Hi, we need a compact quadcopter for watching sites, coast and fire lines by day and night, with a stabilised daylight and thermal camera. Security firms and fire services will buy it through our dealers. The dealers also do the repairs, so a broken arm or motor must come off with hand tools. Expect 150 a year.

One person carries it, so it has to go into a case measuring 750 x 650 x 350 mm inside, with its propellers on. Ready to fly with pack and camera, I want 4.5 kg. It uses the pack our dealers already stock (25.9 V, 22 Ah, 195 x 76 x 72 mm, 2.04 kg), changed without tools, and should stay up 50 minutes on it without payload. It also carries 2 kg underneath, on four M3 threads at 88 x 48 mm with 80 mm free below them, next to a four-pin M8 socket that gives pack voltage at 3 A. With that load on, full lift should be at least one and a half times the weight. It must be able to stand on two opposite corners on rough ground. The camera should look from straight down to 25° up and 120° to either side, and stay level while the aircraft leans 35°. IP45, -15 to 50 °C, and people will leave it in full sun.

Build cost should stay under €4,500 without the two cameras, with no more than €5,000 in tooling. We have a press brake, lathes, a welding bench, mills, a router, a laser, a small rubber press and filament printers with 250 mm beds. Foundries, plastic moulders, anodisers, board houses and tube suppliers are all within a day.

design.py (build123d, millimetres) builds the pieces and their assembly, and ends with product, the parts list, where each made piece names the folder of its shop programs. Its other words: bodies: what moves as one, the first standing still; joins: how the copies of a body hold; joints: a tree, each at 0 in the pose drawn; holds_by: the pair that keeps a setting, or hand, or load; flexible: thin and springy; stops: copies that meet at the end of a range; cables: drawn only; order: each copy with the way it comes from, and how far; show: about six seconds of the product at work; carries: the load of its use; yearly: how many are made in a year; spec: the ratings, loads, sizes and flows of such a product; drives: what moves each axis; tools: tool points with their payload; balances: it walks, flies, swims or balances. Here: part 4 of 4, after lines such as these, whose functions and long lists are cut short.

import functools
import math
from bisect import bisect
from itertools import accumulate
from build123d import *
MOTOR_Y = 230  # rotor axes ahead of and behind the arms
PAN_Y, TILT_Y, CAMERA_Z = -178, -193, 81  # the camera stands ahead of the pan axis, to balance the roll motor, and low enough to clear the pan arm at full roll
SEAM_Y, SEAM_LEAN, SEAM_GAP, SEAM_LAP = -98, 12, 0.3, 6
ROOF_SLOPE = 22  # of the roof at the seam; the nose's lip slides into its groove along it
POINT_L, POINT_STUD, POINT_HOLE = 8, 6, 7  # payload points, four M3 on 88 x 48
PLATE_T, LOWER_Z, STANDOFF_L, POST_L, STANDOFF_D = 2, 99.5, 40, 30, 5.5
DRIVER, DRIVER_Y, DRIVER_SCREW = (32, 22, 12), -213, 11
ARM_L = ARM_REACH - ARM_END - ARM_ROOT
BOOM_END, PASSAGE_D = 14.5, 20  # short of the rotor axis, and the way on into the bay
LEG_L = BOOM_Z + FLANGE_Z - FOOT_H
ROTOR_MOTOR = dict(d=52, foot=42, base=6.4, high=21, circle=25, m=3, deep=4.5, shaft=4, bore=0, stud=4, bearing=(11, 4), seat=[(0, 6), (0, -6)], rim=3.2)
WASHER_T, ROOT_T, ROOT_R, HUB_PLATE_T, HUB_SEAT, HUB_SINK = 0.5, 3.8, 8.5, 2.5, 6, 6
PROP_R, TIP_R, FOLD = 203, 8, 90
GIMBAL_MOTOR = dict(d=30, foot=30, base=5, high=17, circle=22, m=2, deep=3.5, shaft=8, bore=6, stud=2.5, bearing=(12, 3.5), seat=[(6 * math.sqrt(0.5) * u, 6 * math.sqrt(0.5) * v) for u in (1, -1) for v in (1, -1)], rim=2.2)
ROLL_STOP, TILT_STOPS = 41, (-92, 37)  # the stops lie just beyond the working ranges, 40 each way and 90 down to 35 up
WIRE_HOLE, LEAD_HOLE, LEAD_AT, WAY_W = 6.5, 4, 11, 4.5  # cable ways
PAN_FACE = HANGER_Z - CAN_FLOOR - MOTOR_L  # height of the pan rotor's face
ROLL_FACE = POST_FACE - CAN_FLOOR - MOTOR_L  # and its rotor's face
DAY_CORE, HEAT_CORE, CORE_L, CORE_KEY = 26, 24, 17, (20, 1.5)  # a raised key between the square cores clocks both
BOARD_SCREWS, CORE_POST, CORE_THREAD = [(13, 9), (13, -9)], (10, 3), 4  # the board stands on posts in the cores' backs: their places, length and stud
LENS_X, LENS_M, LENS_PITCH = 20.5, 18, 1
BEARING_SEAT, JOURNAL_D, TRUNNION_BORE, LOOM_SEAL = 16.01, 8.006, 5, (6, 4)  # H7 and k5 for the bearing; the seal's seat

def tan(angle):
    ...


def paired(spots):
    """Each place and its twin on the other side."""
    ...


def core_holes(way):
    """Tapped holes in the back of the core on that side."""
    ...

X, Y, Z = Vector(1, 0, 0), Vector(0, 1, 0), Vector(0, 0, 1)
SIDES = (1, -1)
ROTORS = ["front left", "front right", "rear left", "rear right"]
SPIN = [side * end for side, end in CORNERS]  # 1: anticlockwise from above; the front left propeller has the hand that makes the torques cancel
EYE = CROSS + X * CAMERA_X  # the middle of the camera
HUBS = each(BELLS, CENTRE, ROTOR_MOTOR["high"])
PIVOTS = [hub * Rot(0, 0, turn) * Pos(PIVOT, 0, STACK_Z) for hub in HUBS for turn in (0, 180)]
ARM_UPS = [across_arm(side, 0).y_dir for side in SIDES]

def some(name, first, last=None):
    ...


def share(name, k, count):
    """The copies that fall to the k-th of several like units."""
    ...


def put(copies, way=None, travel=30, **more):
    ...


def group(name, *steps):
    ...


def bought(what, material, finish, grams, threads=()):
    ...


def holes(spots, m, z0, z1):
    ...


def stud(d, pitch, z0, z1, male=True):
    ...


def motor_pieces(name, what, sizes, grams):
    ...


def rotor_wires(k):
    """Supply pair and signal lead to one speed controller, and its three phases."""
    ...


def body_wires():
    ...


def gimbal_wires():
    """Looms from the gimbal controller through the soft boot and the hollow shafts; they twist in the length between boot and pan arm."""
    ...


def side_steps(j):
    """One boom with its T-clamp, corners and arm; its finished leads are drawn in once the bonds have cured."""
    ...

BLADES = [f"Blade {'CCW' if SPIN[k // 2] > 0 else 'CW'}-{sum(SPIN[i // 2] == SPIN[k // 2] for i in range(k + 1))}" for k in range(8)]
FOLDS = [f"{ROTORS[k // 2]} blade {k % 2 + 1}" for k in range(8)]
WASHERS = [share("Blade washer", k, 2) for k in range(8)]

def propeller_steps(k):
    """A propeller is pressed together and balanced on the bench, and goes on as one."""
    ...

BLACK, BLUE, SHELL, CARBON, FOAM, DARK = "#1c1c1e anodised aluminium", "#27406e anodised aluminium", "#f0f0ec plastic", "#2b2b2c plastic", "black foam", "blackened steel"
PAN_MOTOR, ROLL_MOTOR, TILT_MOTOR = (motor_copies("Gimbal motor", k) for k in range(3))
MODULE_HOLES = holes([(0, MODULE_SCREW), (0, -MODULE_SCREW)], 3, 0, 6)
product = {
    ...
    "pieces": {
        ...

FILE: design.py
        "Spring shim": bought("shim ring 5 x 10 x 0.2, stainless, DIN 988", "stainless steel", "stainless steel", 0.09),
        "Gasket stop": bought("shim ring 3 x 6 x 1, stainless, DIN 988", "stainless steel", "stainless steel", 0.17),
        "Seam seal": bought("self-adhesive closed-cell foam tape 4 x 1.5", "foam", FOAM, 0.3),
        "Rail seal": bought("self-adhesive closed-cell foam tape 3 x 1.5", "foam", FOAM, 0.1),
        "Belly seal": bought("self-adhesive closed-cell foam tape 4 x 1.5", "foam", FOAM, 0.6),
        "Blade washer": bought("ptfe washer M5, 5.3 x 10 x 0.5", "PTFE", "grey plastic", 0.06),
        "Boom": bought(f"roll-wrapped 3K carbon tube 25 x 23, cut to {2 * (MOTOR_Y - BOOM_END):.0f} and drilled", "carbon fibre", CARBON, 50),
        "Arm": bought(f"roll-wrapped 3K carbon tube 25 x 23, cut to {ARM_L:.1f} and drilled", "carbon fibre", CARBON, 29),
        "Leg": bought(f"roll-wrapped 3K carbon tube 20 x 18, cut to {LEG_L:.1f}", "carbon fibre", CARBON, 14),
        "Wire bush": bought("slit rubber sealing insert for a 14 mm hole and six wires of 2.4", "rubber", "black rubber", 1.1),
        **{name: bought(f"split nylon cable bush for a {hole} mm hole", "PA6", "black plastic", 0.1)
           for name, hole in (("Loom bush", GIMBAL_MOTOR["bore"]), ("Base bush", WIRE_HOLE), ("Lead bush", LEAD_HOLE), ("Trunnion bush", TRUNNION_BORE))},
        "Loom seal": bought("slit silicone cable seal for a 6 mm hole and a cable of 1.8", "silicone rubber", "black rubber", 0.15),
        "Grommet": bought("closed conical EPDM cable grommet for a 25 mm hole, 2 mm panel, self-sealing skin", "rubber EPDM", "black rubber", 3.4),
        "Damper": bought("silicone gimbal damper ball 10 mm, for 7 mm holes", "silicone rubber", "black rubber", 1.2),
        **motor_pieces("Motor", "brushless outrunner motor 4508, 330 KV, 7S, 25 A, shaft 4, varnished windings, stainless mesh 0.8 behind air inlets and drains", ROTOR_MOTOR, (17, 58, 1.7, 46)),
        **motor_pieces("Gimbal motor", "hollow-shaft brushless gimbal motor 2506 with absolute encoder and end stop at 320 degrees, 12 V, 0.8 A", GIMBAL_MOTOR, (9, 13, 1, 14)),
        "Bearing inner ring": {"bought": "BEARING 688"},
        "Bearing outer ring": {"bought": "BEARING 688"},
        "Speed controller": bought("potted brushless speed controller 40 A, 3S to 8S", "potted board", "black plastic", 13),
        "Battery": bought("lithium battery pack 7S 25.9 V 22 Ah, with protection, thermistor and blade connector", "lithium cells in a case", "dark grey plastic", 2040),
        "Battery socket": bought("anti-spark blade battery connector 120 A, blind-mate, float mount", "PA6 and gilt brass", "black plastic", 14),
        "Motor outlet": bought("XT30 board socket, right angle, 30 A", "PA6 and gilt brass", "yellow plastic", 1.4),
        "Motor plug": bought("XT30 cable plug, 30 A", "PA6 and gilt brass", "yellow plastic", 1.2),
        "Phase plug": bought("MR30 three-pole cable plug, 30 A", "PA6 and gilt brass", "yellow plastic", 1.3),
        "Flight controller": bought("flight controller with inertial unit and barometer, 5 V 2 W", "cased board", "grey plastic", 40),
        "Enable switch": bought("sealed snap-in push switch 12 mm, 5 V", "PA6", "black plastic", 3),
        "Radio": bought("data and video radio module, 12 V 5 W", "cased board", "aluminium", 30, MODULE_HOLES),
        "Encryption module": bought("link encryption module, 5 V 1 W", "cased board", "aluminium", 22, MODULE_HOLES),
        "Video processor": bought("video processor with tracker, 12 V 4 W", "cased board", "aluminium", 28, MODULE_HOLES),
        "Gimbal controller": bought("three-axis gimbal controller, 12 V, 1.5 A an axis", "cased board", "aluminium", 14, holes(paired([(DRIVER_SCREW, 0)]), 3, 0, 6)),
        "Satellite receiver": bought("satellite receiver with compass, 5 V", "cased board", "black plastic", 24),
        "Antenna": bought("self-adhesive flat dipole antenna", "FR4", "black plastic", 1.5),
        "Tilt driver": bought("round gimbal motor driver board 32 mm, conformally coated, 12 V 1.5 A", "FR4", "green plastic", 4),
        "Camera board": bought("dual camera interface board with gyro, 12 V 1 W", "FR4", "green plastic", 7),
        "Daylight camera": bought("daylight camera module with sealed lens, M18 x 1 barrel", "aluminium and glass", "#3a3a3c plastic", 18, [*stud(LENS_M, LENS_PITCH, 0, 6), *holes(core_holes(-1), 2, -CORE_L, CORE_THREAD - CORE_L)]),
        "Thermal camera": bought("thermal camera core 640 x 480 with sealed germanium lens, M18 x 1 barrel", "aluminium and germanium", "#3a3a3c plastic", 24, [*stud(LENS_M, LENS_PITCH, 0, 8), *holes(core_holes(1), 2, -CORE_L, CORE_THREAD - CORE_L)]),
        "Core post": bought("male-female hexagon standoff M2 x 10 + 3, 4 across flats, brass", "brass", "brass", 1, [*stud(2, 0.4, 0, -CORE_POST[1]), *stud(2, 0.4, CORE_POST[0], 2, False)]),
    },
    "bodies": {
        "frame": ["Lower plate-1"],
        **{f"{name} rotor": [f"Motor bell-{k + 1}", f"Hub-{k + 1}", f"Hub plate-{k + 1}", *share("Hub screw", k, 2), *share("Blade washer", k, 4),
                             *[copy for piece in ("Disc spring", "Spring shim", "Pivot bush", "Pivot screw") for copy in share(piece, k, 2)]] for k, name in enumerate(ROTORS)},
        **{name: [copy] for name, copy in zip(FOLDS, BLADES)},
        "pan": [PAN_MOTOR[-1], "Pan arm-1", "Loom bush-1", "Base bush-2", "Lead bush-2", *some("Rotor screw", 1, 4), *some("Pan arm screw", 1, 2), "Roll post-1", "Post cover-1", "Roll can-1", *some("Can screw", 5, 8), *ROLL_MOTOR[:-1]],
        "roll": [ROLL_MOTOR[-1], "Yoke bar-1", "Roll stop-1", "Loom bush-2", "Base bush-3", "Lead bush-3", *some("Rotor screw", 5, 8), "Motor cheek-1", "Bearing cheek-1", "Cheek cover-1", *some("Cheek screw", 1, 4), "Bearing outer ring-1",
                 *TILT_MOTOR[:-1], *some("Tilt base screw", 1, 4), "Tilt driver-1", "Pod cap-1", *some("Pod screw", 1, 2)],
        "tilt": [TILT_MOTOR[-1], "Camera housing-1", *some("Loom seal", 1, 2), *some("Rotor screw", 9, 12), "Trunnion-1", "Tilt stop-1", "Trunnion bush-1", *some("Trunnion screw", 1, 4), "Bearing inner ring-1", "Daylight camera-1", "Thermal camera-1",
                 "Day bezel-1", "Thermal bezel-1", *some("Core post", 1, 4), "Camera board-1", *some("Camera board screw", 1, 4),
                 "Camera back-1", *some("Back screw", 1, 4), "Back seal-1", *some("Side seal", 1, 2), *some("Lens seal", 1, 2), "Trim weight-1", *some("Trim screw", 1, 2)],
    },
    "joins": [
        # Screws into metal and the end caps are set in medium threadlocker, which seals them, and the motors' feet and legs' flanges are bedded on flange sealant; the collar halves grip the booms by their screws and lock nuts
        # The inserts' knurls are melted into the plastic, and their screws take no liquid threadlocker, which crazes ASA
        *[[copy, host, "press"] for name, count, host in (("Cage insert", 2, "Battery cage-1"), ("Bridge insert", 2, "Receiver bridge-1"), ("Shell insert", 7, "Main shell-1"), ("Nose insert", 4, "Nose shell-1"),
                                                       ("Hatch insert", 3, "Hatch-1"), ("Cage sleeve", 8, "Battery cage-1"), ("Press nut", 4, "Lower plate-1")) for copy in some(name, 1, count)],
        *[[f"Motor outlet-{n}", "Power board-1", "solder"] for n in range(1, 5)],
        *[[f"{plug}-{n}", f"{socket}-{n}", "press"] for plug, socket in (("Motor plug", "Motor outlet"), ("Phase plug", "Speed controller")) for n in range(1, 5)],  # held by their sprung contacts
        ["Controller pad-1", "Lower plate-1", "glue"], ["Flight controller-1", "Controller pad-1", "glue"],  # on mounting tape, as are the receiver and the antennas
        ["Satellite receiver-1", "Receiver bridge-1", "glue"], *[[copy, "Receiver bridge-1", "glue"] for copy in some("Antenna", 1, 2)],
        *[[module, "Nose deck-1", "glue"] for module in ("Radio-1", "Encryption module-1", "Video processor-1", "Gimbal controller-1")],  # screwed down on heat-conducting tape
        ["Hatch gasket-1", "Hatch-1", "glue"], ["Pack pad-1", "Hatch-1", "glue"], ["Nose gasket-1", "Nose deck-1", "glue"], ["Seam seal-1", "Nose shell-1", "glue"], ["Rail seal-1", "Belly pan-1", "glue"], ["Belly seal-1", "Belly pan-1", "glue"],
        ["Socket seal-1", "Lower plate-1", "glue"], *[[copy, "Battery cage-1", "glue"] for strip in ("Roof strip", "Side strip") for copy in some(strip, 1, 2)],
        *[[f"Gasket stop-{n}", "Nose deck-1" if n < 5 else "Hatch-1", "glue"] for n in range(1, 8)],
        ["Enable switch-1", "Main shell-1", "snap"], ["Grommet-1", "Nose deck-1", "snap"],
        *[[copy, plate, "snap"] for copy in some("Damper", 1, 4) for plate in ("Nose deck-1", "Gimbal plate-1")],
        *[join for n in (1, 2) for join in ([f"T-clamp-{n}", f"Boom-{n}", "glue"], [f"T-clamp-{n}", f"Arm-{n}", "clamp"], [f"Root sleeve-{n}", f"Arm-{n}", "clamp"], ["Centre block-1", f"Arm-{n}", "clamp"], [f"Wire bush-{n}", f"T-clamp-{n}", "press"],
                                            [f"Clamp dowel-{n}", f"T-clamp-{n}", "press"], [f"Root cap-{n}", f"Arm-{n}", "clamp"])],
        *[join for k, socket in enumerate([*some("Front leg socket", 1, 2), *some("Rear leg socket", 1, 2)]) for join in (
            [f"Motor mount-{k + 1}", f"Boom-{k % 2 + 1}", "glue"], [f"Mount dowel-{k + 1}", f"Motor mount-{k + 1}", "press"], [f"Leg-{k + 1}", socket, "glue"], [f"Foot-{k + 1}", f"Leg-{k + 1}", "press"], [f"Speed controller-{k + 1}", socket, "glue"],
            [f"Phase seal-{k + 1}", f"Motor mount-{k + 1}", "press"])],
        ["Post cover-1", "Roll post-1", "glue"], ["Cheek cover-1", "Bearing cheek-1", "glue"],  # on tape that peels off when a loom is changed
        ["Loom bush-1", PAN_MOTOR[-1], "glue"], ["Loom bush-2", ROLL_MOTOR[-1], "glue"], ["Trunnion bush-1", "Trunnion-1", "glue"], ["Loom seal-1", TILT_MOTOR[-1], "press"], ["Loom seal-2", "Trunnion-1", "press"],
        *[[f"{bush}-{k + 1}", host, "glue"] for bush in ("Base bush", "Lead bush") for k, host in enumerate(("Gimbal plate-1", "Roll post-1", "Motor cheek-1"))],
        *[[f"Pivot bush-{k + 1}", f"Hub plate-{k // 2 + 1}", "press"] for k in range(8)],
        ["Bearing inner ring-1", "Trunnion-1", "press"], ["Roll stop-1", "Yoke bar-1", "press"], ["Tilt stop-1", "Trunnion-1", "press"],
    ],
    "joints": [
        *[{"name": f"{name} rotor", "type": "hinge", "on": "frame", "moves": f"{name} rotor", "at": list(HUBS[k].position), "axis": [0, 0, SPIN[k]]} for k, name in enumerate(ROTORS)],
        *[{"name": name, "type": "hinge", "on": f"{ROTORS[k // 2]} rotor", "moves": name, "at": list((PIVOTS[k] * Pos(0, 0, WASHER_T + ROOT_T / 2)).position), "axis": [0, 0, 1], "range": [-FOLD, FOLD],
           "holds_by": [WASHERS[k][1], BLADES[k]]} for k, name in enumerate(FOLDS)],
        {"name": "pan", "type": "hinge", "on": "frame", "moves": "pan", "at": [0, PAN_Y, PAN_FACE], "axis": [0, 0, 1], "range": [-150, 150]},
        {"name": "roll", "type": "hinge", "on": "pan", "moves": "roll", "at": [0, TILT_Y + ROLL_FACE, CAMERA_Z], "axis": [0, 1, 0], "range": [-ROLL_STOP, ROLL_STOP]},
        {"name": "tilt", "type": "hinge", "on": "roll", "moves": "tilt", "at": list(EYE), "axis": [-1, 0, 0], "range": list(TILT_STOPS)},
    ],
    "stops": [
        *[{"joint": name, "at": way * FOLD, "between": [BLADES[k], f"Hub-{k // 2 + 1}"]} for k, name in enumerate(FOLDS) for way in SIDES],
        *[{"joint": "roll", "at": way * ROLL_STOP, "between": ["Roll stop-1", "Roll can-1"]} for way in SIDES],
        *[{"joint": "tilt", "at": angle, "between": ["Tilt stop-1", "Bearing cheek-1"]} for angle in TILT_STOPS],
    ],
    "drives": [
        *[{"joint": f"{name} rotor", "by": [f"Motor base-{k + 1}", f"Motor bell-{k + 1}"], "rated": 0.4, "peak": 0.7, "speed": 42000, "brake": False} for k, name in enumerate(ROTORS)],
        *[{"joint": name, "by": [motor[0], motor[-1]], "rated": 0.04, "peak": 0.08, "speed": 120, "brake": False} for name, motor in (("pan", PAN_MOTOR), ("roll", ROLL_MOTOR), ("tilt", TILT_MOTOR))],
    ],
    "tools": [{"on": "Payload point-1", "at": [0, 0, LOWER_Z - POINT_L], "payload_kg": 2}],  # amid the four payload points
    "balances": True,
    # Rails, all from the 7S pack (25.9 V, 29.4 V full) through the anti-spark socket and 10 AWG leads to the power board and its shunt:
    #   pack volts, 22 A in hover and 100 A at full thrust: four XT30 outlets, thin-wall 16 AWG pairs, 40 A speed controllers, three phases to each rotor motor (25 A)
    #   pack volts, 4 A fuse to IEC 60127 on the power board: the payload socket on the lower plate, whose other two pins are a data pair to the flight controller
    #   12 V 3 A, step-down behind its own fuse on the power board: radio and video processor (0.75 A), each by a two-core lead
    #   12 V 5 A, step-down behind its own fuse on the power board: the gimbal alone (2.9 A stalled, 4.9 A at its drivers' limits), by four cores and two pairs of 3 A contacts
    #   5 V 3 A, step-down behind its own fuse on the power board: flight controller, and through it the satellite receiver and the encryption module
    # Flight controller: a signal pair to each speed controller; leads to the power board's monitor, receiver, encrypted link and gimbal controller.
    # The enable switch is its safety input: open, it cuts all four motor signals. Pulling the pack isolates everything.
    # Gimbal controller: phases and encoder of pan and roll by a loom each; a third loom feeds the camera board with its gyro, both cameras and the tilt driver.
    # The looms are micro-coaxial, with flat plugs 3.5 x 1.2 in section that pass the hollow shafts end first; the slit bushes and seals go on afterwards.
    "cables": [*[cable for k in range(4) for cable in rotor_wires(k)], *body_wires(), *gimbal_wires()],
    "order": [
        group("block", put("Centre block-1"), *[step for j, up in enumerate(ARM_UPS) for step in (put(f"Root cap-{j + 1}", -up), put(share("Root screw", j, 4)[2:], -up))]),  # the caps hang slack on their outer screws
        put("Lower plate-1"), put(some("Press nut", 1, 4), Z), put("Payload socket-1", -Z), put("Payload socket nut-1", Z), put("Socket seal-1", -Z), put("Payload socket cap-1", -Z),
        put("@block", Z), put([*some("Standoff", 1, 8), *some("Board post", 1, 4), "Controller pad-1"], Z),
        put([*some("Lower plate screw", 1, 12), *some("Payload point", 1, 4)], -Z), put("Flight controller-1", Z),
        group("power board", put("Power board-1"), put(some("Motor outlet", 1, 4), Z)),
        put("@power board", Z, 50), put(some("Board screw", 1, 4), Z, 50),
        group("upper plate", put("Upper plate-1"), put(some("Deck post", 1, 4), Z), put(some("Post screw", 1, 4), -Z)),
        put("@upper plate", Z), put(some("Block screw", 1, 4), Z),
        group("cage", put("Battery cage-1"), put(some("Cage sleeve", 1, 8), Z, 90), put(some("Cage insert", 1, 2), -Y), put("Battery socket-1", -Y), put(some("Socket sleeve", 1, 2), -Y), put(some("Socket screw", 1, 2), -Y),
              put([*some("Roof strip", 1, 2), *some("Side strip", 1, 2)], Y, 170)),
        put("@cage", Z, 50), put(some("Cage screw", 1, 8), Z, 90),
        group("bridge", put("Receiver bridge-1"), put(some("Bridge insert", 1, 2), -Z), put("Satellite receiver-1", Z), put("Antenna-1", X), put("Antenna-2", -X)),
        group("deck", put("Nose deck-1"), put("Grommet-1", Z), put(some("Damper", 1, 4), -Z), put(["Radio-1", "Encryption module-1", "Video processor-1", "Gimbal controller-1", "Nose gasket-1"], Z),
              put(some("Gasket stop", 1, 4), Z), put("@bridge", Z), put(some("Deck screw", 1, 10), -Z)),
        put("@deck", Z, 60), put(some("Post screw", 5, 8), Z),
        group("main shell", put("Main shell-1"), put(some("Shell insert", 1, 4), -Z, 60), put(some("Shell insert", 5, 7), Y)),
        put("@main shell", Z, 180), put(some("Shell screw", 1, 4), -Z, 60), put("Enable switch-1", Y),
        *side_steps(0), *side_steps(1), put(some("Motor plug", 1, 4), path=[[0, 7, 0], [0, 0, -40]]),
        group("belly", put("Belly pan-1"), put("Rail seal-1", Z), put("Belly seal-1", in_place="wound")),
        put("@belly", -Z, 90), put(some("Belly screw", 1, 4), -Z),
        group("camera back", put("Camera back-1"), put("Back seal-1", -Y), put("Trim weight-1", Y), put(some("Trim screw", 1, 2), Y)),
        group("trunnion", put("Trunnion-1"), put("Tilt stop-1", X), put(["Bearing inner ring-1", "Bearing outer ring-1"], X), put(["Side seal-2", "Loom seal-2"], -X), put("Trunnion bush-1", X)),
        group("housing", put("Camera housing-1"), put("Side seal-1", -X)),
        *[group(f"core {n}", put(core), put(f"Lens seal-{n}", -Y), put([f"Core post-{n}", f"Core post-{n + 2}"], Y)) for n, core in ((1, "Daylight camera-1"), (2, "Thermal camera-1"))],

        group("camera", put("Motor cheek-1"), put(TILT_MOTOR, X), put([*some("Tilt base screw", 1, 4), "Base bush-3", "Lead bush-3"], -X), put("Tilt driver-1", -X), put("Pod cap-1", -X), put(some("Pod screw", 1, 2), -X),
              put("@housing", X), put(some("Rotor screw", 9, 12), X, 100), put("Loom seal-1", X, 100), put("@core 1", Y, 60), put("@core 2", Y, 60), put(["Day bezel-1", "Thermal bezel-1"], -Y),
              put("@trunnion", X), put(some("Trunnion screw", 1, 4), X), put("Camera board-1", Y), put(some("Camera board screw", 1, 4), Y),  # the four leads are plugged in through the open back
              put("@camera back", Y), put(some("Back screw", 1, 4), Y)),
        group("pan", put("Gimbal plate-1"), put("Motor can-1", -Z), put(PAN_MOTOR, -Z), put([*some("Can screw", 1, 4), "Base bush-1", "Lead bush-1"], Z), put("Pan arm-1", -Z), put(some("Rotor screw", 1, 4), -Z), put("Loom bush-1", -Z)),
        group("yoke", put("Yoke bar-1"), put("Roll stop-1", -Z)),
        group("gimbal", put("Roll post-1"), put("Roll can-1", -Y), put(ROLL_MOTOR, -Y), put([*some("Can screw", 5, 8), "Base bush-2", "Lead bush-2"], Y), put("@yoke", -Y), put(some("Rotor screw", 5, 8), -Y), put("Loom bush-2", -Y),
              put("@camera", -Y, 70), put(some("Cheek screw", 1, 2), -X), put("Bearing cheek-1", X), put(some("Cheek screw", 3, 4), X), put("Cheek cover-1", X),
              put("@pan", Z), put(some("Pan arm screw", 1, 2), Z), put("Post cover-1", Y)),
        put("@gimbal", -Z), put(some("Drop pin", 1, 2), path=[[0, 0, -20], [0, -80, 0]]), put(some("Drop pin screw", 1, 2), Z),  # its looms are plugged in while the nose is off
        group("nose", put("Nose shell-1"), put(some("Nose insert", 1, 4), -Z), put("Seam seal-1", Y)),
        put("@nose", path=[[0, -SEAM_LAP - 1, round((SEAM_LAP + 1) * tan(ROOF_SLOPE), 1)], [0, -190, 0]]), put(some("Thumb screw", 1, 4), -Z),
        *[step for k in range(4) for step in propeller_steps(k)],
        put("Battery-1", Y, 210),
        group("hatch", put("Hatch-1"), put(some("Hatch insert", 1, 3), Y), put(["Hatch gasket-1", "Pack pad-1"], -Y), put(some("Gasket stop", 5, 7), -Y)),
        put("@hatch", Y), put(some("Hatch screw", 1, 3), Y),
    ],
    "show": [
        {"move": {name: 80 * SIDES[k % 2] for k, name in enumerate(FOLDS)}, "seconds": 0.8},
        {"move": {name: 0 for name in FOLDS}, "seconds": 0.8},
        {"move": {**{f"{name} rotor": 720 for name in ROTORS}, "pan": -80, "tilt": -30}, "seconds": 1.4, "steady": True},
        {"move": {**{f"{name} rotor": 1800 for name in ROTORS}, "pan": 80, "roll": 20, "tilt": -85}, "seconds": 1.8, "steady": True},
        {"move": {**{f"{name} rotor": 2520 for name in ROTORS}, "pan": 0, "roll": -20, "tilt": 15}, "seconds": 1.2, "steady": True},
        {"move": {**{f"{name} rotor": 2880 for name in ROTORS}, "roll": 0, "tilt": 0}, "seconds": 0.6, "steady": True},
    ],
    "carries": [{"on": some("Payload point", 1, 4), "newtons": 20}],
    # Nose, belly, hatch, arm roots, controllers' bays and camera are sealed, and belly and bays drain their condensate; motors and pod only shed and drain water, round varnished parts
    "spec": {"grams": 4500, "volts": 25.9, "watts": 580, "run_hours": 0.83, "ip": 45,
             "loads": [{"on": f"Motor mount-{n}", "newtons": 34, "way": [0, 0, 1]} for n in range(1, 5)]},  # full thrust, which the whole aircraft's mass resists
}
